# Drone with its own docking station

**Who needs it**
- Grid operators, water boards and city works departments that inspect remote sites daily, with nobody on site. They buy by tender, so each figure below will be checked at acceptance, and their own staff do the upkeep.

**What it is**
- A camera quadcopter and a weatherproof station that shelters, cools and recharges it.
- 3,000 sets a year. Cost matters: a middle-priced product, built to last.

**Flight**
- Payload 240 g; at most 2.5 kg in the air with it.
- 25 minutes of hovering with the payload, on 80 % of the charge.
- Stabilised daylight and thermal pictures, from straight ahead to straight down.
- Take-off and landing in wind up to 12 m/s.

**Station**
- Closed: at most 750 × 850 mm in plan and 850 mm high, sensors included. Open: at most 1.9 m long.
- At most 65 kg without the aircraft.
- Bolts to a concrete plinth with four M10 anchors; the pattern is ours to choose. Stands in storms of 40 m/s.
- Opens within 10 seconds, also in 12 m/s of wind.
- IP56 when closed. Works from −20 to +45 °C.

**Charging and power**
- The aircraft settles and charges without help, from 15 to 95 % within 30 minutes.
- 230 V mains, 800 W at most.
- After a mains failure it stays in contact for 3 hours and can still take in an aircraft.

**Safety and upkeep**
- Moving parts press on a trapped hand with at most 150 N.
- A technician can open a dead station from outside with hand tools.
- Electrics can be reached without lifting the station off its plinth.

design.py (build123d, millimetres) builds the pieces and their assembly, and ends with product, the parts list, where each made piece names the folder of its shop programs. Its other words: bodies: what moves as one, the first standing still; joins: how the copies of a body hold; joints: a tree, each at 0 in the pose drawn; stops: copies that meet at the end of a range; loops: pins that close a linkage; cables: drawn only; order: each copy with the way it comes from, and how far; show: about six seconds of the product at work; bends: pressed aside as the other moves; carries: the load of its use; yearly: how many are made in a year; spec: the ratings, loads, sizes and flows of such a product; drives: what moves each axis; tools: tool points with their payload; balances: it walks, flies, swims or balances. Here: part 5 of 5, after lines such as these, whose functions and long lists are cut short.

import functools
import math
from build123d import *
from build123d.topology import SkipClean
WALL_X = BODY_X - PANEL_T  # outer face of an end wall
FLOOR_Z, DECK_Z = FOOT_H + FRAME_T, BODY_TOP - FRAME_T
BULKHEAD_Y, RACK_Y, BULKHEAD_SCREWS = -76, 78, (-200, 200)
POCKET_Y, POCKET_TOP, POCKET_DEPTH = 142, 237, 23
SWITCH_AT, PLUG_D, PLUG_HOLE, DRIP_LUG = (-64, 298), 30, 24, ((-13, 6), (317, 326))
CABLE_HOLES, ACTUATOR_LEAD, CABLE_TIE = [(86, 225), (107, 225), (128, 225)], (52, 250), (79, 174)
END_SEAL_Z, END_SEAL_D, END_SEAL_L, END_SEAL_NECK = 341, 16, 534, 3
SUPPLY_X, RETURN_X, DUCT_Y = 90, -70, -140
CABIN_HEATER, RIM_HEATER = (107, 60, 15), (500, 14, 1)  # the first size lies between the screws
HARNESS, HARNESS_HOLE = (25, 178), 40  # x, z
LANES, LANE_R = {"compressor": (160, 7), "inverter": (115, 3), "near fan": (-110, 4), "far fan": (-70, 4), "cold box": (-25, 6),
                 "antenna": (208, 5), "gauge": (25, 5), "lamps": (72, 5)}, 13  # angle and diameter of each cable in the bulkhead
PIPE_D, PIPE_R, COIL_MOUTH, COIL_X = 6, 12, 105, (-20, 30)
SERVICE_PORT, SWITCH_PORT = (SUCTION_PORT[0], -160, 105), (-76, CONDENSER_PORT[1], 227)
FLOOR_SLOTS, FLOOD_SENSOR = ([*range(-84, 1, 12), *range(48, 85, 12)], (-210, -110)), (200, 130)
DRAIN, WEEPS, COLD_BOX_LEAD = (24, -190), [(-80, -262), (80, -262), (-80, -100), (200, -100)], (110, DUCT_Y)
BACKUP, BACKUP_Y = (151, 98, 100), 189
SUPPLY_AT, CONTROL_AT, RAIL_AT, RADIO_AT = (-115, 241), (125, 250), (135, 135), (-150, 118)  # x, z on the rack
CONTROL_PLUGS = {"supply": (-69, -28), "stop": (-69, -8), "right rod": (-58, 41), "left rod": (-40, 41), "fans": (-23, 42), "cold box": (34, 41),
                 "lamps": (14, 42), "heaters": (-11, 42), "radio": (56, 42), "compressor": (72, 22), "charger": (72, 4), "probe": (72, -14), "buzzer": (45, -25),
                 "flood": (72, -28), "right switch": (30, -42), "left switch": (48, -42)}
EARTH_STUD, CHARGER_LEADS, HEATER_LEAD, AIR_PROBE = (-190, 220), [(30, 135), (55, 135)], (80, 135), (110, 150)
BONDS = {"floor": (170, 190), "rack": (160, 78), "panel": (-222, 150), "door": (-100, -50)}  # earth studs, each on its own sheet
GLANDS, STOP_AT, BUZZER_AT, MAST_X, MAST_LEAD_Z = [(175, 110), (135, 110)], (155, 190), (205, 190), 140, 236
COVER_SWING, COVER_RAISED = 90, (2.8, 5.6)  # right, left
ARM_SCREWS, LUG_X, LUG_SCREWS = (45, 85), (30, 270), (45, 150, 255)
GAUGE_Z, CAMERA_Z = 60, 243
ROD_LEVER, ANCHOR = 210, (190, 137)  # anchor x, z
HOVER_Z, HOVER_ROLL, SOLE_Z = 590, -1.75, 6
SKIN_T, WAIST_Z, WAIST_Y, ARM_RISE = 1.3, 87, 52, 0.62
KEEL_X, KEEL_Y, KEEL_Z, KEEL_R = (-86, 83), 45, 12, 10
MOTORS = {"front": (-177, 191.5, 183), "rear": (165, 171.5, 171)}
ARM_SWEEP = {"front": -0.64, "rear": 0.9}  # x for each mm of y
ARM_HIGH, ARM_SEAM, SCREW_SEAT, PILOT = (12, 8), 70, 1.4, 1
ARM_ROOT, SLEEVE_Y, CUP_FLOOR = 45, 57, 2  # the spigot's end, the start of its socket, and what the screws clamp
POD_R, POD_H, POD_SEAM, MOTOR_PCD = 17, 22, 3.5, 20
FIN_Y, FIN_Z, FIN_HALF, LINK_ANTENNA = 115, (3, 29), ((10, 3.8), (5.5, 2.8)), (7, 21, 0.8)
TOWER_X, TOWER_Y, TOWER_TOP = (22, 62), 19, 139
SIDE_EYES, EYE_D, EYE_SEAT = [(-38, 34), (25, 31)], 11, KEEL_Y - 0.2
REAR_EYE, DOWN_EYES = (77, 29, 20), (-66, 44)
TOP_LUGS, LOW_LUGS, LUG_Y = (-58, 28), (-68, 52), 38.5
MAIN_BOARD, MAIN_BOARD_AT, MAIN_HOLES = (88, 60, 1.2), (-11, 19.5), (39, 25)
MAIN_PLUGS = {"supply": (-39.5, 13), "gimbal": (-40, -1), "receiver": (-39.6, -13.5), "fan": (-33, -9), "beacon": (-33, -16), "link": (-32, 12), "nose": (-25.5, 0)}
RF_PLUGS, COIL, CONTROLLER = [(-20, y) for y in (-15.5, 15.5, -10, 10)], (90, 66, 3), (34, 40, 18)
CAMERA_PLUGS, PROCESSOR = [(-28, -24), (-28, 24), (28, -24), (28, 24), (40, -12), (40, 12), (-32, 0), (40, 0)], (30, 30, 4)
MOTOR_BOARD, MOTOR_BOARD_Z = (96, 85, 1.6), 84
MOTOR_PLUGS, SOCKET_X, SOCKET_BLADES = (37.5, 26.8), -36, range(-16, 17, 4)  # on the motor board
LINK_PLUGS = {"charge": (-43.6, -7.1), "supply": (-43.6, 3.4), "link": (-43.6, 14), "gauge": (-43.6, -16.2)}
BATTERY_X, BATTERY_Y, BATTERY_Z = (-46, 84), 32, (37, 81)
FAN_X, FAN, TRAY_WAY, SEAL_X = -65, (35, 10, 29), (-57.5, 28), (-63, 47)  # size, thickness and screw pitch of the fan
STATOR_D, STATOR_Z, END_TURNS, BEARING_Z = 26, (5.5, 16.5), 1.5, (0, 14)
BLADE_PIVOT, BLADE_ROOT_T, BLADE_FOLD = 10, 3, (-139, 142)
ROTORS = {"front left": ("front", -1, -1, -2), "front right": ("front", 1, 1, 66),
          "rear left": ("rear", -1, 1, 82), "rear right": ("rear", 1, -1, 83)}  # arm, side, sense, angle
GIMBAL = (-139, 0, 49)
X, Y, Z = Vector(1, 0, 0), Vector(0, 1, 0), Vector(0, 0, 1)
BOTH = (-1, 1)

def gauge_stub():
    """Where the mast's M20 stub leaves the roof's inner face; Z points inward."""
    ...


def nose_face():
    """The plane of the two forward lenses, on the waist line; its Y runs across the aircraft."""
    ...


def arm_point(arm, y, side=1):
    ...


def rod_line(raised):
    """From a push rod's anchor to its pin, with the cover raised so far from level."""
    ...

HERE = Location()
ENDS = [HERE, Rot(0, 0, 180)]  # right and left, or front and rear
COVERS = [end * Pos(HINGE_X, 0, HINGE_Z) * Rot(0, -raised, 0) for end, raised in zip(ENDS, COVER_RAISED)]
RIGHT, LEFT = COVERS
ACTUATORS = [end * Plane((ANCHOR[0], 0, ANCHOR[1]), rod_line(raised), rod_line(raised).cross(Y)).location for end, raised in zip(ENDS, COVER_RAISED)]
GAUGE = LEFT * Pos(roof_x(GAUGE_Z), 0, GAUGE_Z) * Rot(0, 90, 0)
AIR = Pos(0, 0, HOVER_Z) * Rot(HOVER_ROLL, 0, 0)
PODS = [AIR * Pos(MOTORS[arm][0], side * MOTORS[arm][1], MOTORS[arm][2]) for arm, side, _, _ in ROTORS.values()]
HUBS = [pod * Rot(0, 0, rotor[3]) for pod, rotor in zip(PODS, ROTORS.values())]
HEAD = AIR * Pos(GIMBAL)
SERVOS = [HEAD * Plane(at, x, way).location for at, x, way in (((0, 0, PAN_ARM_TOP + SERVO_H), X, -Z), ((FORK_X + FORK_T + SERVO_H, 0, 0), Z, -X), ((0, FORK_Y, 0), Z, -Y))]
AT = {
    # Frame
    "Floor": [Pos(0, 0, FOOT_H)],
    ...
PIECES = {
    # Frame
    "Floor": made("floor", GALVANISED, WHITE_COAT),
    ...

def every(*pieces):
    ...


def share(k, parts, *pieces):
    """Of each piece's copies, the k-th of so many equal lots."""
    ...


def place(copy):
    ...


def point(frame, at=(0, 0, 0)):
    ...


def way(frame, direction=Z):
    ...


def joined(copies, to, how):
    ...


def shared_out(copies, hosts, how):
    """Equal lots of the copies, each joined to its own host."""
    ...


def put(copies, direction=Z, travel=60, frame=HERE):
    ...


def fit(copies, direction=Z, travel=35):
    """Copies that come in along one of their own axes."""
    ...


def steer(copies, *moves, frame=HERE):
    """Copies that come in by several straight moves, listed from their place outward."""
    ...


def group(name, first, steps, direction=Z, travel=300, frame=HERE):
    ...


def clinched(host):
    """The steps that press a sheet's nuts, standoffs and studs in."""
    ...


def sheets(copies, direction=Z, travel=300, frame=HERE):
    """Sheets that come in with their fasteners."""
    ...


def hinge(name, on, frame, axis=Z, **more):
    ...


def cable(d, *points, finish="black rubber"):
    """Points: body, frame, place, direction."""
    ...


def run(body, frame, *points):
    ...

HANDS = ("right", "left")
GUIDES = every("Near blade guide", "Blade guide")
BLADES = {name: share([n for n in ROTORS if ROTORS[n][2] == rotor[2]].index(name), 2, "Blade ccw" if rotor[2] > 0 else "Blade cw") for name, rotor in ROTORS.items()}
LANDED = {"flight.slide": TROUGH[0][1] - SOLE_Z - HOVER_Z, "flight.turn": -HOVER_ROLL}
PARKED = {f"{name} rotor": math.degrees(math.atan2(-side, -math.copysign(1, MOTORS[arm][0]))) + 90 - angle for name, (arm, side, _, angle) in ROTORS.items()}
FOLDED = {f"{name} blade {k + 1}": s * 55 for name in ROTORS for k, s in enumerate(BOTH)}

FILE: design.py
bodies = {
    "station": ["Floor-1"],
    "aircraft": every("Hull", "Top shell", "Belly", *(f"{name.capitalize()} {half}" for name in ROTORS for half in ("arm", "arm cover")), "Top screw", "Belly screw",
                      "Arm screw", "Arm cover screw", "Link antenna", "Gimbal screw", "Arm lamp", "Beacon", "Side camera", "Belly camera", "Nose camera",
                      "Charge controller", "Controller screw", "Tray seal", "Cell pad", "Power key", "Cap screw", "Payload insert",
                      "Main board", "Main board screw", "Processor", "Heat sink", "Charge coil", "Battery tray", "Tray grommet", "Battery glide", "Tray screw", "Avionics fan",
                      "Motor board", "Battery socket", "Satellite antenna", "Battery case", "Battery cap", "Right latch", "Left latch", "Cell pack", "Motor base",
                      "Motor screw", "Outer ring", "Stator", "Damper plate", "Damper") + share(0, 3, "Servo stator", "Stator screw"),
    "gimbal pan": [*every("Pan arm", "Lead bush"), *share(0, 3, "Servo rotor", "Rotor screw"), *share(1, 3, "Servo stator", "Stator screw")],
    "gimbal roll": every("Gimbal fork", "Tilt pin", "Tilt inner ring") + share(1, 3, "Servo rotor", "Rotor screw") + share(2, 3, "Servo stator", "Stator screw"),
    "gimbal tilt": every("Right camera shell", "Left camera shell", "Camera screw", "Lens module", "Tilt outer ring") + share(2, 3, "Servo rotor", "Rotor screw"),
    "wind cups": ["Gauge cups-1"],
}
joints = [
    # The aircraft flies freely
    {"name": "flight", "type": "turn-slide", "on": "station", "moves": "aircraft", "at": point(AIR), "axis": [0, 0, 1], "about": [1, 0, 0],
     "range": {"slide": [LANDED["flight.slide"], 200], "turn": [0, -HOVER_ROLL]}, "loose": True},
    hinge("gimbal pan", "aircraft", HEAD, Z, range=[-65, 65]),
    hinge("gimbal roll", "gimbal pan", HEAD, X, range=[-52, 52]),
    hinge("gimbal tilt", "gimbal roll", HEAD, Y, range=[-90, 90]),
]
drives = [{"joint": f"gimbal {axis}", "by": share(k, 3, "Servo stator", "Servo rotor"), "rated": 0.02, "peak": 0.04, "speed": 100, "brake": False}
          for k, axis in enumerate(("pan", "roll", "tilt"))]
joins = [
    *joined(every("Floor nut", "Floor post", "Anchor nut", "Earth stud"), "Floor-1", "press"), ["Drain tube-1", "Floor-1", "glue"],
    *shared_out(every("Foot nut"), every("Right foot", "Left foot"), "press"), *shared_out(every("Hinge nut"), every("Hinge bracket"), "press"),
    *(join for piece in ("Frame nut", "Frame post", "Post stud") for join in shared_out(every(piece), every("End frame"), "press")),
    *joined(every("Deck nut", "Deck post"), "Deck-1", "press"), *shared_out(every("Bond stud"), every("Floor", "Rack", "Rear panel", "Service door"), "press"),
    *shared_out(every("Liner nut"), every("Cover pan"), "press"), *shared_out(every("Guide nut"), GUIDES, "press"),
    *shared_out(every("Hinge bush"), every("Hinge arm"), "press"), *joined(every("Shroud nut"), "Fan shroud-1", "press"),
    # Screws hold these seams; "glue" is the sealant in them, which also fills the bend reliefs, the bulkhead's ends and the small grommets
    *joined(every("Right foot", "Left foot", "End frame", "End wall", "Bulkhead"), "Floor-1", "glue"), *joined(every("End frame", "End wall", "Bulkhead"), "Deck-1", "glue"),
    *shared_out(every("End wall"), every("End frame"), "glue"), *shared_out(every("Hinge bracket"), every("End frame"), "glue"),
    *joined(every("Bulkhead nut"), "Bulkhead-1", "press"), *joined(every("Rack nut", "Board post"), "Rack-1", "press"),
    *joined(every("Grille nut"), "Vent panel-1", "press"), *joined(every("Rear nut", "Door post"), "Rear panel-1", "press"),
    *joined(every("Breaker", "Surge arrester", "Backup breaker"), "Rail-1", "snap"), *shared_out(every("Cover switch"), every("End wall"), "snap"),
    ["Harness grommet-1", "Bulkhead-1", "snap"], ["Harness grommet-2", "Rack-1", "snap"], *joined(every("Deck grommet"), "Deck-1", "snap"),
    ["Panel grommet-1", "Rear panel-1", "snap"], *joined(every("Tray grommet"), "Battery tray-1", "snap"),
    ["Cold box grommet-1", "Cold box-1", "snap"], ["Air probe-1", "Deck-1", "snap"], *shared_out(every("Wall grommet"), every("End wall"), "snap"),
    *shared_out(every("Well seal"), every("End wall"), "glue"), *joined(every("Panel gasket"), "Floor-1", "glue"),
    ["Trim strip-1", "Vent panel-1", "glue"], ["Door gasket-1", "Rear panel-1", "glue"],
    ["Harness seal-1", "Harness grommet-1", "glue"], ["Strap pad-1", "Backup battery-1", "glue"],
    *joined(every("Seam block", "Side seal", "Rear side seal", "End seal", "Rim heater"), "Landing pad-1", "glue"), ["Stub grommet-1", "Landing pad-1", "snap"],
    *joined(every("Air duct", "Return duct"), "Deck-1", "glue"), ["Condenser collar-1", "Vent panel-1", "glue"], *shared_out(every("Cable tie"), every("End wall"), "glue"),
    *joined(every("Discharge pipe", "Suction pipe", "Service valve"), "Compressor-1", "solder"),
    *joined(every("Discharge pipe", "Liquid pipe", "Pressure switch"), "Condenser-1", "solder"),
    *joined(["Liquid pipe-1", "Suction pipe-1"], "Evaporator-1", "solder"),
    ["Seam lip-1", "Right liner-1", "glue"], ["Cover camera-1", "Left liner-1", "glue"], ["Gauge mast-1", "Left shell-1", "glue"],
    ["Seam heater-1", "Seam lip-1", "glue"], *joined(every("Edge frame"), "Left shell-1", "glue"),
    *joined(every("Payload insert"), "Top shell-1", "press"),
    *joined(every("Beacon", "Satellite antenna", "Nose camera"), "Top shell-1", "glue"), *(join for plate in every("Damper plate") for join in joined(every("Damper"), plate, "snap")),
    *joined(every("Side camera"), "Hull-1", "glue"), *joined(every("Belly camera", "Charge coil"), "Belly-1", "glue"),
    ["Processor-1", "Main board-1", "solder"], ["Heat sink-1", "Processor-1", "glue"], ["Battery socket-1", "Motor board-1", "solder"],
    *joined(every("Tray seal", "Battery glide"), "Battery tray-1", "glue"), ["Cell pack-1", "Battery case-1", "glue"],
    *joined(every("Cell pad"), "Cell pack-1", "glue"), ["Power key-1", "Cell pack-1", "solder"],
    ["Battery case-1", "Battery cap-1", "glue"], *joined(every("Right latch", "Left latch"), "Hull-1", "snap"),
    ["Lens module-1", "Right camera shell-1", "glue"], ["Tilt outer ring-1", "Left camera shell-1", "glue"],
    # The tilt pin slides through the fork into its bearing, and epoxy holds it in both.
    ["Gimbal fork-1", "Tilt pin-1", "glue"], ["Tilt inner ring-1", "Tilt pin-1", "glue"], *joined(every("Lead bush"), "Pan arm-1", "press"),
]
loops, stops, cover_steps, arm_steps = [], [], [], []

for k, (hand, frame, raised) in enumerate(zip(HANDS, COVERS, COVER_RAISED)):
    own = functools.partial(share, k, 2)
    shell, skin, cap = (f"{hand.capitalize()} {piece}-1" for piece in ("shell", "liner", "rim cap"))
    fittings = every("Cover camera", "Gauge mast", "Gauge nut", "Edge frame") if k else every("Seam lip", "Seam heater", "Guide nut", "Guide screw") + GUIDES
    bodies[f"{hand} cover"] = [shell, skin, cap, *fittings, f"Rod pin-{k + 3}", f"Rod clip-{k + 3}",
                               *own("Cover pan", "Hinge arm", "Hinge bush", "Right rod lug", "Left rod lug", "Pan nut", "Pan bolt", "Pan screw", "Liner nut",
                                    "Liner screw", "Status lamp", "Blade pad", "Antenna", "Antenna screw", "Release bolt", "Release nut", "Release plug", "Cover magnet")]
    bodies[f"{hand} actuator"], bodies[f"{hand} rod"] = own("Actuator case"), own("Actuator rod")
    joints += [hinge(f"{hand} cover", "station", frame, -Y, range=[-raised, COVER_SWING - raised], after={**LANDED, **PARKED, **FOLDED}),
               hinge(f"{hand} actuator", "station", ACTUATORS[k], -Y),
               {**hinge(f"{hand} rod", f"{hand} actuator", ACTUATORS[k], X), "type": "slide",
                "range": [rod_line(angle).length - rod_line(raised).length + spare for angle, spare in ((COVER_SWING, -1), (0, 1))]}]
    loops.append({"between": [f"{hand} rod", f"{hand} cover"], "at": point(frame, (ROD_LEVER, 0, 0)), "axis": way(frame, Y)})
    stops += [{"joint": f"{hand} cover", "at": -raised, "between": list(pair)} for pair in zip(own("Hinge arm"), own("Hinge bracket"))]
    # 2000 N, 3100 N at most, on the open cover's lever of 23 mm; the screw locks itself. The lever grows to 91 mm as the cover shuts, and the controller
    # lowers the current limit with it: 40 N m over the last 30 degrees, which is 80 N at the roof's seam and 135 N at the side's.
    drives.append({"joint": f"{hand} cover", "by": own("Actuator case", "Actuator rod"), "rated": 46, "peak": 71, "speed": 14, "brake": True})
    joins += [*joined([cap, *own("Status lamp")], shell, "glue"), *joined(own("Blade pad", "Cover magnet"), skin, "glue"), *joined(own("Release plug"), shell, "snap")]
    nuts, lugs, on_arms = own("Pan nut"), own("Left rod lug", "Right rod lug"), 2 * len(ARM_SCREWS)
    joins += shared_out(nuts[:on_arms], own("Hinge arm"), "press") + shared_out(nuts[on_arms:], lugs, "press")
    pan = [*sheets(own("Hinge arm") + lugs, Z, 60, frame), *fit(own("Hinge bush"), travel=8), *fit(own("Pan bolt", "Release bolt", "Release nut"))]
    lining = [*fit(own("Blade pad", "Cover magnet", "Antenna")), *fit(own("Antenna screw"))]
    lip = [*put("Seam lip-1", Z, 90, frame), *put("Seam heater-1", X, 160, frame), *sheets(GUIDES, Z, 90, frame), *fit(every("Guide screw"))]
    lining += fit(["Cover camera-1"]) if k else lip
    gauge = [{"put": every("Gauge mast", "Gauge cups"), "from": way(GAUGE * gauge_stub(), -Z), "travel": 30}, *fit(["Gauge nut-1"])] * k
    cover_steps += group(f"{hand} cover", shell, [*gauge, *fit(own("Status lamp")), *group(f"{hand} pan", own("Cover pan")[0], pan, Z, 350, frame), *fit(own("Pan screw")),
                                                  *put(cap, frame=frame), *group(f"{hand} lining", skin, lining, Z, 350, frame), *fit(own("Liner screw", "Release plug")),
                                                  *fit(every("Edge frame")) * k], X - Z * 0.1, 300, frame)
    cover_steps += [*fit(own("Hinge pin"), -Z, 55), *fit([f"Rod pin-{k + 3}"], -Z, 33), *fit([*own("Hinge clip"), f"Rod clip-{k + 3}"], -X, 20)]
joints.append(hinge("wind cups", "left cover", GAUGE, holds_by="load"))

for k, (name, (kind, side, sense, _)) in enumerate(ROTORS.items()):
    own = functools.partial(share, k, 4)
    (arm, under), (base, bell, shaft) = every(f"{name.capitalize()} arm", f"{name.capitalize()} arm cover"), own("Motor base", "Motor bell", "Motor shaft")
    bodies[f"{name} rotor"] = own("Motor bell", "Motor shaft", "Magnet ring", "Inner ring", "Shaft clip", "Hub plate", "Blade screw", "Blade washer")
    joints.append(hinge(f"{name} rotor", "aircraft", HUBS[k]))
    drives.append({"joint": f"{name} rotor", "by": own("Stator", "Magnet ring"), "rated": 0.15, "peak": 0.27, "speed": 37800, "brake": False})
    for n, (blade, washer) in enumerate(zip(BLADES[name], own("Blade washer"))):
        bodies[f"{name} blade {n + 1}"] = [blade]
        joints.append(hinge(f"{name} blade {n + 1}", f"{name} rotor", place(blade), range=sorted(sense * a for a in BLADE_FOLD), holds_by=[washer, blade]))
    joins += [*joined(own("Outer ring"), base, "press"), *joined([bell, *own("Inner ring")], shaft, "press"), *joined(own("Stator"), base, "glue"),
              *joined(own("Magnet ring"), bell, "glue"), *joined([under, *own("Link antenna")], arm, "glue"), *joined(own("Arm lamp"), under, "press")]
    lower, upper = [{"put": list(rings), "from": way(PODS[k], Z * s), "travel": 15} for s, rings in zip(BOTH, zip(own("Outer ring"), own("Inner ring")))]
    rotor = group(f"{name} bell", bell, [*fit([shaft], -Z), *fit(own("Magnet ring"), -Z)], Z, 30, PODS[k])
    # A tube through the empty lower seat backs the upper inner ring as the shaft is pressed in. The lower bearing follows under a punch that bears on
    # both its rings, with the shaft's top on the anvil and the base screwed to the fixture.
    motor = group(f"{name} motor", base, [upper, *fit(own("Stator")), *rotor, lower, *fit(own("Shaft clip"), -X, 10)], Z, 30, PODS[k])
    propeller = [step for copies in (BLADES[name], own("Blade washer"), own("Hub plate"), own("Blade screw")) for step in fit(copies)]
    closing = [*fit(own("Link antenna"), -Y), *fit([under], -Z), *fit(own("Arm cover screw")), *fit(own("Arm lamp"), -Z)]
    arm_steps += group(f"{name} arm", arm, [*motor, *fit(own("Motor screw")), *closing, *propeller], Z, 60, AIR)

bond = lambda *sheet: fit([f"Bond {piece}-{list(BONDS).index(name) + 1}" for name in sheet for piece in ("lug", "nut")])
frame_steps = []
for k, end in enumerate(ENDS):
    own = functools.partial(share, k, 2)
    hinges = [*put(own("Hinge post"), -X, 60, end), *fit(own("Post nut")), *sheets(own("Hinge bracket"), X, 60, end), *fit(own("Hinge screw"))]
    frame_steps += group(f"{HANDS[k]} frame", own("End frame")[0], hinges, X, 60, end)
# The cooling unit is brazed, proved, evacuated and charged on a bench jig, which then lowers it into its bay.
cold_steps = [*fit(["Cabin heater-1"]), *fit(every("Heater screw")), *group("cold box", "Cold box-1", fit(["Cold box grommet-1"]), -Z, 240), *fit(every("Evaporator screw")),
              *put(every("Liquid pipe", "Suction pipe"), -Z, 20)]
cooling_steps = [*put("Condenser-1", -Y), *fit(every("Condenser screw", "Pressure switch")), *put("Discharge pipe-1", Z, 20),
                 *group("compressor", "Compressor-1", fit(["Service valve-1"]), -Z, 100), *fit(every("Condenser fan", "Fan screw")),
                 group("cold end", "Evaporator-1", cold_steps)[0], *steer(["@cold end"], Z * 11, Y * 40, X * 20 + Y * 150)]
deck_steps = [*put(every("Deck grommet", "Charger")), *fit(every("Charger screw")), *put("Air probe-1", -Z), *fit(["Cabin fan-1"]), *fit(every("Cabin fan screw")),
              *put(every("Air duct", "Return duct"))]
vent_steps = [*fit(every("Trim strip", "Intake fan")), *fit(every("Intake screw")), *fit(["Grille frame-1"]),
              *fit(every("Narrow mesh", "Wide mesh")), *fit(every("Grille screw", "Mullion screw")), *put("Condenser collar-1", Y)]
rear_steps = [*fit(every("Panel grommet", "Gland", "Bay vent", "Stop button", "Buzzer", "Gland nut", "Stop nut", "Door gasket")), *sheets(["Service door-1"], Y, 60), *bond("panel", "door"),
              *fit(every("Door screw")), *put("Antenna bracket-1", Y), *fit(every("Bracket screw")), *put("Positioning module-1"), *fit(every("Module screw"))]
pad_steps = [*fit(every("Rim heater", "Stub grommet")), *fit(every("Seam block", "Side seal"), -Y), *put("Rear side seal-1", Y), *fit(every("Seal clamp", "Clamp screw")),
             *fit(every("End seal"), X)]
servo = lambda k, s: [{"put": share(k, 3, "Servo stator", "Servo rotor"), "from": way(SERVOS[k], Z * s), "travel": 12}]
camera_steps = [*servo(2, -1), *fit(share(2, 3, "Rotor screw")), *put(every("Lens module", "Left camera shell"), -Y, 60, HEAD), *fit(every("Camera screw")),
                {"put": every("Tilt outer ring", "Tilt inner ring"), "from": way(HEAD, -Y), "travel": 10}]
fork_steps = [*servo(1, -1), *fit(share(1, 3, "Rotor screw"))]
gimbal_steps = [*fit(every("Lead bush"), travel=10), *servo(0, -1), *fit(share(0, 3, "Rotor screw"), travel=10), *group("fork", "Gimbal fork-1", fork_steps, -X, 70, HEAD), *fit(share(1, 3, "Stator screw")),
                *group("camera", "Right camera shell-1", camera_steps, -X, 70, HEAD), *fit(share(2, 3, "Stator screw")), *fit(["Tilt pin-1"], -Z),
                *fit(["Damper plate-1"]), *fit(share(0, 3, "Stator screw")), *fit(every("Damper"))]
top_steps = [*fit(every("Payload insert")), *fit(every("Beacon", "Nose camera"), -Z), *fit(["Satellite antenna-1"], Z, 60), *fit(["Damper plate-2"], -Z), *fit(every("Gimbal screw"))]
belly_steps = [*fit(every("Belly camera", "Charge coil")), *group("main board", "Main board-1", put(every("Processor", "Heat sink"), frame=AIR), Z, 40, AIR),
               *fit(every("Main board screw"))]
battery_steps = [*group("cells", "Cell pack-1", fit(every("Cell pad")) + fit(["Power key-1"], X), X, 140, AIR),
                 *put(every("Right latch", "Left latch", "Battery cap"), X, 140, AIR), *fit(every("Cap screw"))]
tray_steps = fit(every("Battery glide", "Avionics fan", "Charge controller", "Controller screw"))
# Every lead is plugged on the motor board and passed down through the tray before the top shell goes on; its other end is plugged as the belly is offered up.
aircraft_steps = [*group("tray", "Battery tray-1", tray_steps, Z, 90, AIR), *fit(every("Tray screw", "Side camera")), *fit(every("Tray grommet"), travel=15),
                  *put(every("Tray seal"), -Z, 30, AIR), *arm_steps,
                  *group("motor board", "Motor board-1", fit(["Battery socket-1"], -Z), Z, 50, AIR),
                  *group("top", "Top shell-1", top_steps, Z, 45, AIR), *fit(every("Top screw", "Arm screw")), *group("gimbal", "Pan arm-1", gimbal_steps, -Z, 100, AIR),
                  *group("belly", "Belly-1", belly_steps, -Z, 40, AIR), *fit(every("Belly screw")), *group("battery", "Battery case-1", battery_steps, X, 150, AIR)]
order = [
    {"put": ["Floor-1"]}, *clinched("Floor-1"), *sheets(every("Right foot", "Left foot"), -Z, 60), *fit(every("Foot screw")), *put("Drain tube-1", -Z, 30),
    *sheets(["Bulkhead-1"]), *steer(share(0, 2, "Partition screw"), Z * 15, Y * 25, Z * 280), *frame_steps,
    *(step for k, end in enumerate(ENDS[::-1]) for step in steer(share(k, 2, "Frame screw"), Z * 15, X * -30, Y * 12, Z * 280, frame=end)),
    *sheets(["Rack-1"]), *fit(share(1, 2, "Partition screw")), *put(every("Earth lug", "Earth nut")), *bond("floor", "rack"), *fit(every("Flood sensor", "Sensor screw")),
    *put(every("Backup battery", "Strap pad", "Battery strap"), Z, 280), *fit(every("Strap screw")), *steer(every("Radio unit", "Rail"), Y * 30, Z * 260),
    *steer(["Power supply-1"], Y * 30, X * 15, Z * 200), *fit(["Control board-1"], travel=220),
    *fit(every("Rack screw", "Rail screw", "Board screw")), *fit(every("Breaker", "Surge arrester", "Backup breaker"), travel=220),
    *fit(every("Rubber mount")), *fit(every("Mount screw")), *group("cooling unit", "Fan shroud-1", cooling_steps), *fit(every("Compressor screw", "Shroud screw")),
    *put(every("Anchor plate"), Z, 280), *fit(every("Anchor screw")), *fit(every("Harness grommet", "Harness seal")),
    *fit(every("End wall"), X, 130), *fit(every("Cover switch", "Cable tie", "Wall grommet", "Well seal"), Z, 110),
    *({"put": share(k, 2, "Actuator case", "Actuator rod"), "from": way(ACTUATORS[k], X), "travel": 120} for k in (0, 1)),
    *(step for k, end in enumerate(ENDS) for step in steer([f"Rod pin-{k + 1}"], Y * 36, Z * 60, X * 120, frame=end)), *fit(share(0, 2, "Rod clip"), -X, 60),
    *group("deck", "Deck-1", deck_steps), *fit(every("Deck screw", "Cold box screw")),
    *fit(every("Panel gasket")), *group("vent face", "Vent panel-1", vent_steps, -Y, 60), *group("rear face", "Rear panel-1", rear_steps, Y, 60),
    *fit(every("Panel screw", "Return screw")), *group("pad", "Landing pad-1", pad_steps, Z, 60), *fit(every("Pad screw")),
    *cover_steps, *group("aircraft", "Hull-1", aircraft_steps, Z, 200),
]


def fixed(*points):
    return run("station", HERE, *points)


def aboard(*points):
    return run("aircraft", AIR, *points)


def through_rack(dx, dz, end=RACK_Y - 8):
    return [((HARNESS[0] + dx, y, HARNESS[1] + dz), -Y) for y in (RACK_Y + 14, end)]


def harness(lane, before, after, *onward):
    """A cable that keeps its own lane through the grommets of rack and bulkhead."""
    angle, d = LANES[lane]
    dx, dz, _ = (X * LANE_R).rotate(Axis.Z, angle)
    return cable(d, *fixed(*before, *through_rack(dx, dz, BULKHEAD_Y - 10), *after), *onward)


def from_board(plug, beside=0, toward=(0, 1, -1)):
    x, y = CONTROL_PLUGS[plug]
    return (CONTROL_AT[0] + x + beside, RACK_Y + 20, CONTROL_AT[1] - y), toward


def to_main_board(plug, toward=(1, 0, -1)):
    x, y = MAIN_PLUGS.get(plug, plug)
    return (MAIN_BOARD_AT[0] + x, y, MAIN_BOARD_AT[1] + 5), toward


def to_motor_board(plug, high, toward=Z):
    """The top of a mated plug."""
    x, y = LINK_PLUGS[plug]
    return (sum(TOP_LUGS) / 2 + x, y, MOTOR_BOARD_Z + MOTOR_BOARD[2] + high), toward


def down_tray(side, dx, dy):
    """A lane through a grommet of the tray."""
    return [((TRAY_WAY[0] + dx, side * (TRAY_WAY[1] + dy), z), -Z) for z in (BATTERY_Z[0] + 3, BATTERY_Z[0] - 3)]


def arm_lane(arm, side, outer, ys, lift=0):
    """Places along an arm, on the outer or the inner side of its screws."""
    along = Vector(ARM_SWEEP[arm], side, ARM_RISE)
    aside = math.copysign(6 * math.hypot(1, along.X), along.X) * (1 if outer else -1)
    return [(arm_point(arm, y, side) + (aside, 0, lift), along * math.copysign(1, ys[-1] - ys[0])) for y in ys]


def along_arm(arm, side, outer):
    """From a plug that lies on the motor board, through a shoulder to the end of its arm."""
    end = math.copysign(1, MOTORS[arm][0])
    plug = (sum(TOP_LUGS) / 2 + end * (MOTOR_PLUGS[0] + 6), side * (MOTOR_PLUGS[1] + 3 * (not outer)), MOTOR_BOARD_Z + 6)
    return aboard((plug, X * end), *arm_lane(arm, side, outer, (ARM_ROOT - 1, ARM_SEAM, MOTORS[arm][1] - 18), 1.5 * (not outer)))


def over_hinge(k, n, *onward):
    """From inside the body, through the pocket and in a free loop into a cover, where it runs between the skins."""
    y, z = CABLE_HOLES[n]
    return [*run("station", ENDS[k], ((215, y, z), X), ((241, y, z), X), ((262, y, z - 26), (0.3, 0, -1))),
            *run(f"{HANDS[k]} cover", COVERS[k], ((62, y, 24), (1, 0, -0.2)), ((90, y, -5), (0.3, 0, -1)), ((115, y, -16), X), ((250, y, -12), X), ((305, y, -12), X), *onward)]


# Station rails. Mains 230 V 3.5 A: gland, breaker, surge arrester, power supply. Earth goes to its own stud, and from there to supply, rack, arrester,
#   rear panel and door. The supply's loss of 50 W leaves through the rack, the floor and the cooled deck; it stops charging above 45 C.
#   48 V 14 A: compressor inverter (6.3 A) and charger (7.5 A), each with its own lead and a CAN lead from the control board (J10, J11).
#   24 V 13 A to the control board, J1; the backup battery keeps this rail up through its breaker and the supply. Through the stop button (J2) it becomes
#   the drive rail: a DRV8870 bridge with a shunt for each push rod (J3, J4; 2.5 A, 3.6 A peak, 0.6 A near shut; potentiometer and limit switches in the
#   same lead). Buzzer and lamps warn before the covers move, a cover that meets its limit backs off, and a cover switch (J14, J15) proves each one shut.
#   Switched by MOSFETs: condenser and intake fans (J5, 0.6 A), cabin fan and cabin heater (J6, 0.2 and 4.2 A; the heater never runs with the compressor),
#   status lamps and seam heater (J7, 0.2 and 0.8 A), rim heaters (J8, 0.8 A), buzzer (J13). The air probe is on J12, the flood sensor on J16.
#   The pressure switch is wired to the compressor's inverter. The radio unit (J9, 24 V 1.1 A) serves antennas, network and positioning module,
#   and by one powered Ethernet lead the wind gauge, its camera and the cover camera.
# Aircraft rails. Battery 22 V, 9 A hovering, 30 A peak, by its socket to the motor board: four three-phase bridges, each with its shunt and its own
#   throttle line, and a lead through each arm (8 A peak). That board's 5 V converter feeds only their controllers and, by a polyfuse each, the arm lamps.
#   22 V 1.4 A from there to the main board: by a fuse to the gimbal's three motors and its camera; 5 V 2 A to processor, fan and beacon; 3.3 V 0.6 A to
#   the vision cameras; 3.3 V 0.3 A from a converter of its own to flight controller, sensors, receiver and compass. Four coaxial leads feed the link antennas.
#   The coil feeds the battery through the charge controller and the motor board: 12 A, 15 to 95 % in 27 minutes. Flight and charge controller read the
#   pack's charge and temperature by SMBus; the pack's output is switched by its key, by that bus, or by the wake line when the dock's field comes on.
#   The fan draws 2 l/s from the belly's inlets over coil (5 W) and heat sink (8 W), and blows it through the charge controller (9 W) to the vents.
cables = [
    cable(9, *fixed(((-175, 400, 8), -Y), ((-175, 312, 110), -Y), ((-175, 265, 110), -Y), ((-160, 170, 85), (0.5, -1, -0.2)), ((-90, 124, 76), X), ((55, 120, 72), X),
                    ((98, 112, 93), (0.3, 0, 1)))),
    *(cable(4, *fixed(*points), finish="green plastic") for points in (
        [((-175, 290, 110), -Y), ((-175, 268, 108), (0, -1, -0.3)), ((-184, 222, 62), (-1, 0, -0.3))],
        [((-196, 218, 62), (-0.3, -1, 0.5)), ((-214, 140, 120), (0, -0.5, 1)), ((-214, 105, 177.5), Z)],
        [((-190, 226, 62), (0.3, 1, 0.5)), ((-100, 268, 74), X), ((90, 268, 74), X), ((170, 195, 62), (0, -1, -0.5))],
        [((170, 185, 62), (0, -1, 0.5)), ((165, 82, 78), (-0.3, -1, 0))],
        [((155, 82, 78), (-0.3, 1, 0)), ((135, 112, 93), Z)],
        [((175, 190, 62), (1, 0.3, 0.5)), ((212, 240, 100), (0.2, 1, 1)), ((222, 281.5, 145), (0, 1, 0.5))],
        [((217, 281.5, 150), (-0.3, -1, 0)), ((190, 190, 150), -X), ((167, 285.5, 145), (-0.2, 1, 0))])),
    cable(5, *fixed(((105, 131, 168), Y), ((117, 152, 175), X), ((128, 131, 168), -Y))),
    cable(6, *fixed(((92, 118, 177), Z), ((55, 125, 205), -X), ((0, 112, 205), -X))),
    cable(6, *fixed(((-135, 400, 5), -Y), ((-135, 312, 110), -Y), ((-135, 111, 110), -Y)), finish="grey plastic"),
    cable(5, *fixed(((-MAST_X, 360, 319), -Z), ((-MAST_X - 30, 335, 280), (0, -0.5, -1)), *(((-MAST_X, y, MAST_LEAD_Z), -Y) for y in (295, 275)), ((-185, 111, 140), -Y))),
    cable(4, *fixed(((62, BACKUP_Y - 35, 160), Z), ((-28, 150, 205), (-0.5, -1, 0)), ((-28, 121, 205), -Y)), finish="black plastic"),
    cable(4, *fixed(((62, BACKUP_Y + 35, 160), Z), ((130, 200, 190), (1, -0.5, 0)), ((178, 131, 168), -Y)), finish="red plastic"),
    cable(4, *fixed(((166, 118, 177), Z), ((120, 145, 200), -X), ((10, 145, 205), -X), ((-12, 121, 205), -Y)), finish="red plastic"),
    cable(6, *fixed(((0, 104, 280), X), from_board("supply", toward=(1, -1, 0))), finish="red plastic"),
    cable(5, *fixed(((-STOP_AT[0], 255, STOP_AT[1]), -Y), ((-40, 175, 250), (1, -0.5, 0)), from_board("stop", toward=-Y))),
    cable(5, *fixed(from_board("radio"), ((100, 112, 190), -X), ((55, 112, 150), (-1, 0, -0.5)), ((-95, 100, 125), -X))),
    cable(3, *fixed(from_board("probe", toward=Y), ((*AIR_PROBE, DECK_Z - 6), Z))),
    cable(4, *fixed(((-BUZZER_AT[0], 255, BUZZER_AT[1]), -Y), ((-40, 185, 262), (1, -0.3, 0)), from_board("buzzer", toward=-Y))),
    *(cable(7, *fixed(start, ((x, y, 322), Z), ((x, y, 334), Z), ((x, 105, 356), -Y), ((x, 42, 338), -Y)))
      for start, (x, y) in zip([((0, 110, 290), X), from_board("charger", toward=Y)], CHARGER_LEADS)),
    harness("compressor", [((0, 108, 222), X)], [((-25, -104, 193), (-1, -0.2, 0)), ((-136, -165, 190), (-1, -0.3, 0))]),
    harness("inverter", [from_board("compressor", toward=Y), ((110, 122, 196), -X)], [((-25, -110, 197), (-1, -0.2, 0)), ((-136, -165, 182), (-1, -0.3, 0))]),
    harness("near fan", [from_board("fans", -2)], [((35, -195, 160), -Y), ((55, -215, 170), -Y)]),
    harness("far fan", [from_board("fans", 2)], [((75, -175, 160), -Y), ((75, -215, 170), -Y)]),
    cable(3, *fixed(((-52, -215, 240), Y), ((-90, -205, 275), -X), ((-146, -258, 279), -Y))),
    harness("cold box", [from_board("cold box", toward=Y), ((110, 116, 204), -X)], [((90, -125, 172), (1, -0.5, 0)), ((*COLD_BOX_LEAD, 200), Z), ((*COLD_BOX_LEAD, 220), Z)]),
    *(cable(3, *fixed(((*COLD_BOX_LEAD, 220), Z), end)) for end in (((128, DUCT_Y, 302), Z), ((COIL_X[1] + CABIN_HEATER[2], DUCT_Y, 260), -X))),
    cable(3, *fixed((Vector(SWITCH_PORT) + Z * 45, Z), ((-100, -222, 285), (-1, 1, -0.5)), ((-128, -185, 215), -Z), ((-136, -178, 195), (-1, 0, -1)))),

    cable(3, *fixed(from_board("flood", toward=Y), ((208, 125, 200), -Z), ((*FLOOD_SENSOR, FLOOR_Z + 12), -Z))),
    cable(5, *fixed(from_board("heaters", toward=Y), *(((*HEATER_LEAD, z), Z) for z in (320, 334)), ((110, 150, 360), X), ((258.7, 200, END_SEAL_Z), X))),
    cable(4, *fixed(((258.7, 220, END_SEAL_Z), -X), ((-258.7, 220, END_SEAL_Z), -X))),
    *(cable(3, *fixed(from_board(f"{HANDS[k]} switch", toward=Y), ((80, 128, 215), (-1, 0, -1)), *through_rack(0, lane)),
            *run("station", ENDS[k], ((200, -50, 290), (1, -0.3, 0.3)), ((WALL_X - 5, *SWITCH_AT), X))) for k, lane in enumerate((5, -5))),
    cable(15, *fixed(((55, DUCT_Y, 190), -Z), ((*DRAIN, 78), -Z)), finish="clear"),  # condensate hose
    *(cable(6, *fixed(from_board(f"{HANDS[k]} rod"), *through_rack(*lane)),
            *run("station", ENDS[k], ((140, *ACTUATOR_LEAD), X), ((185, *ACTUATOR_LEAD), X), ((243, 64, 222), (0.5, 0.4, -1)),
                 ((WALL_X - POCKET_DEPTH + 8, *CABLE_TIE), -Z), ((243, 64, 150), (-0.6, -1, -0.3))),
            *run(f"{HANDS[k]} actuator", ACTUATORS[k], ((24, 58, 0), (-1, -0.5, 0)))) for k, lane in enumerate([(3.5, 0), (-3.5, 0)])),
    cable(5, *fixed(((-120, 111, 148), Y), ((-50, 170, 190), X), ((130, 165, 218), (1, -0.3, 0)), ((196, 112, 227), (1, -1, 0))), *over_hinge(0, 0, ((385, -45, 71), Z))),
    cable(5, *fixed(((-140, 111, 148), Y), ((-50, 178, 190), X), ((135, 173, 218), (1, -0.3, 0))), *over_hinge(0, 1, ((393, -35, 71), Z))),
    cable(5, *fixed(from_board("lamps", 2.5), ((175, 130, 236), X)), *over_hinge(0, 2, ((345, 268, -24), Y))),
    *(harness(lane, [start], [((-40, -92 - 6 * n, 186 + 6 * n), -X), ((-125, -92 - 6 * n, 198), (-1, 0, 0.2))], *over_hinge(1, n, *onward))
      for n, (lane, start, onward) in enumerate([("antenna", ((-95, 102, 148), (1, 0.5, 0)), [((385, -45, 71), Z)]),
                                                 ("gauge", ((-95, 102, 138), (1, 0.5, 0)), [((440, 10, 50), (1, -0.3, 0.2)), ((486, 0, GAUGE_Z), X)]),
                                                 ("lamps", from_board("lamps", -2.5), [((345, 268, -24), Y)])])),
    cable(4, *run("left cover", LEFT, ((485, 0, GAUGE_Z + 8), Z), ((492, 0, 215), Z), ((478, 0, CAMERA_Z), -X))),
    cable(3, *run("right cover", RIGHT, ((338, 268, -22), (0, 0.5, 1)), ((338, 293, 40), (0, 0.1, 1)), ((338, 295, 225), Z), ((338, 296.5, 246), Z))),
    *(cable(3, *run(f"{hand} cover", frame, ((360, 268, -24), -Y), ((365, 0, -30), -Y), ((360, -268, -24), -Y))) for hand, frame in zip(HANDS, COVERS)),
    *(cable(3, *along_arm(arm, side, True), *run("aircraft", pod, *(((-MOTOR_PCD / 2, 0, z), Z) for z in (-3, STATOR_Z[0] - END_TURNS))))
      for pod, (arm, side, _, _) in zip(PODS, ROTORS.values())),
    *(cable(1.2, *along_arm(arm, side, False), *run("aircraft", pod, ((0, 0, 2.5 - POD_H), -Z))) for pod, (arm, side, _, _) in zip(PODS, ROTORS.values())),
    *(cable(1.13, *run("aircraft", antenna, ((0, -LINK_ANTENNA[1] / 2, 1), -Y)),
            *aboard(*arm_lane(arm, side, False, (FIN_Y - 20, ARM_SEAM, ARM_ROOT - 1), -1),
                    *[((22, side * 22, 99), -X), ((-50, side * 22, 99), -X)] * (arm == "rear"), ((-71, side * (35 - 3 * (arm == "rear")), 72), -Z),
                    *down_tray(side, 1.5 if arm == "rear" else -1.5, 3), to_main_board(plug)))
      for antenna, plug, (arm, side, _, _) in zip(AT["Link antenna"], RF_PLUGS, ROTORS.values())),
    *(cable(2.5, *aboard(to_motor_board(plug, 4), ((-68, y, 97), (-1, 0.5, 0)), ((-74, y + 14, 76), (0, 0.3, -1)), *down_tray(1, dx, 0.5), to_main_board(plug)))
      for plug, y, dx in (("supply", 9, -3), ("link", 17, 3))),
    cable(3, *aboard(to_motor_board("charge", 10), ((-68, -7, 108), -X), ((-79, -8, 90), -Z), ((-79, -8, BATTERY_Z[0] + FAN[1] + CONTROLLER[2]), -Z)), finish="red plastic"),
    cable(1.5, *aboard(to_motor_board("gauge", 4), ((-68, -16, 98), -X), ((-79, -16, 85), -Z), ((-79, -16, BATTERY_Z[0] + FAN[1] + CONTROLLER[2]), -Z))),
    cable(3, *aboard(((FAN_X, -CONTROLLER[1] / 2, 56), -Y), *down_tray(-1, -2.5, 0), ((-61, -21, 21), (0, 0.5, -1)), ((MAIN_BOARD_AT[0] - COIL[0] / 2, -9, 15.2), (0.4, 1, 0)))),
    cable(1.5, *aboard(((sum(TOWER_X) / 2, 0, 123.5), -Z), ((20, -8, 101), -X), ((-50, -19, 102), -X), ((-69, -22, 80), -Z), *down_tray(-1, 0, -3), to_main_board("receiver"))),
    cable(1.5, *aboard(((-93, 0, 112), -Z), ((-76, -26, 72), -Z), *down_tray(-1, 0.5, 0), to_main_board("beacon"))),
    cable(1.5, *aboard(((FAN_X + 10, -FAN[0] / 2, 45), -Y), *down_tray(-1, 3, -0.5), to_main_board("fan"))),
    cable(1.5, *aboard((nose_face().from_local_coords((0, 8, -11.5)), X), ((-125, 8, 101), X), ((-100, 8, 101), X), ((-79, 25, 72), -Z), *down_tray(1, 0, 0.5), to_main_board("nose"))),
    *(cable(1, *aboard(((x, s * (EYE_SEAT - 5), z - 2), Y * -s), ((x, s * 31, 27), (0, -s, -1)), to_main_board(plug, Y * -s)))
      for plug, (x, z, s) in zip(CAMERA_PLUGS, [(*eye, s) for eye in SIDE_EYES for s in BOTH])),
    *(cable(1, *aboard(((REAR_EYE[0] - 5.5, s * REAR_EYE[1], REAR_EYE[2]), -X), to_main_board(plug, -X))) for s, plug in zip(BOTH, CAMERA_PLUGS[4:])),
    *(cable(1, *aboard(((x, 0, KEEL_Z + 5), Z), to_main_board(plug, X * -s))) for x, s, plug in zip(DOWN_EYES, BOTH, CAMERA_PLUGS[6:])),
    # The gimbal's lead, a bundle of fine coaxial cores for supply, CAN and video, runs through the hollow shafts of its motors.
    cable(2.5, *aboard(to_main_board("gimbal", (-1, 0, 1)), *((at, Z) for at, _ in down_tray(1, 0, -2.8)[::-1]), ((-66, 23, 68), (-0.5, -0.2, 1)),
                       ((-84, 6, 88), (-0.6, -0.4, 1)), ((-102, 0, 101), -X), ((-130, 0, 101), -X), ((GIMBAL[0], 0, 97), -Z), ((GIMBAL[0], 0, 94), -Z))),
    cable(1.5, *aboard(((GIMBAL[0], 0, 93), -Z)),
          *run("gimbal pan", HEAD, ((0, 0, 36.4), -Z), ((7, 0, 34), X), ((20, 13, 33), (1, 0.3, -0.3)), ((46, 13, 14), (0.5, -0.3, -1)), ((49, 3, 2), (0, -1, -0.5)), ((41, 0, 0), -X))),
    cable(1.2, *run("gimbal pan", HEAD, ((40, 0, 0), -X)),
          *run("gimbal roll", HEAD, ((32, 0, 0), -X), ((30.3, 0, 3), Z), ((30.3, 1, 10), Z), ((33, 12, 9.5), Y), ((29, 33, 9), (-1, 1, 0)),
               ((15, 37, 9), (-1, 0.3, 0)), ((4, 42, 3), (-1, 0, -1)), ((0, 34, 0), -Y))),
    cable(1.5, *run("gimbal roll", HEAD, ((0, 33, 0), -Y)), *run("gimbal tilt", HEAD, ((0, 27, 0), -Y), ((0, 20, 0), -Y))),
]


def spun(turns, parked=0):
    return {f"{name} rotor": rotor[2] * 360 * turns + parked * PARKED[f"{name} rotor"] for name, rotor in ROTORS.items()}


product = {
    "name": "Drone dock with quadcopter",
    "yearly": 3000,
    "pieces": PIECES,
    "bodies": bodies,
    "joins": joins,
    "joints": joints,
    "loops": loops,
    "stops": stops,
    "drives": drives,
    "tools": [{"on": "Top shell-1", "at": point(AIR, (-30, 0, 114)), "payload_kg": 0.24}],
    "balances": True,  # true of the aircraft only; the station stands on its feet
    "bends": [["Seam lip-1", "Left liner-1"]],
    "cables": cables,
    "order": order,
    "show": [
        {"move": {**spun(2), "gimbal tilt": -80, "gimbal pan": 40, "gimbal roll": 15, "flight.slide": 60}, "seconds": 1.2, "steady": True},
        {"move": {**spun(5, 1), "gimbal tilt": 0, "gimbal pan": 0, "gimbal roll": 0, **LANDED}, "seconds": 1.8},
        {"move": FOLDED, "seconds": 0.6},  # no motor folds the blades: the closing covers push them in as the rotors creep round
        {"move": {f"{hand} cover": COVER_SWING - raised for hand, raised in zip(HANDS, COVER_RAISED)}, "seconds": 2},
        {"move": {f"{hand} cover": 0 for hand in HANDS}, "seconds": 1.4},
    ],
    "carries": [{"on": ["Landing pad-1"], "newtons": 60}],  # the aircraft landing at 3 g
    "spec": {"grams": 56850, "volts": 230, "watts": 800, "ip": 56,  # station 55 kg, aircraft 1850 g; the ratings are the station's, with its covers shut
             "hot": {"Cabin heater-1": 90, **dict.fromkeys(every("Rim heater", "Seam heater"), 50)}},
}
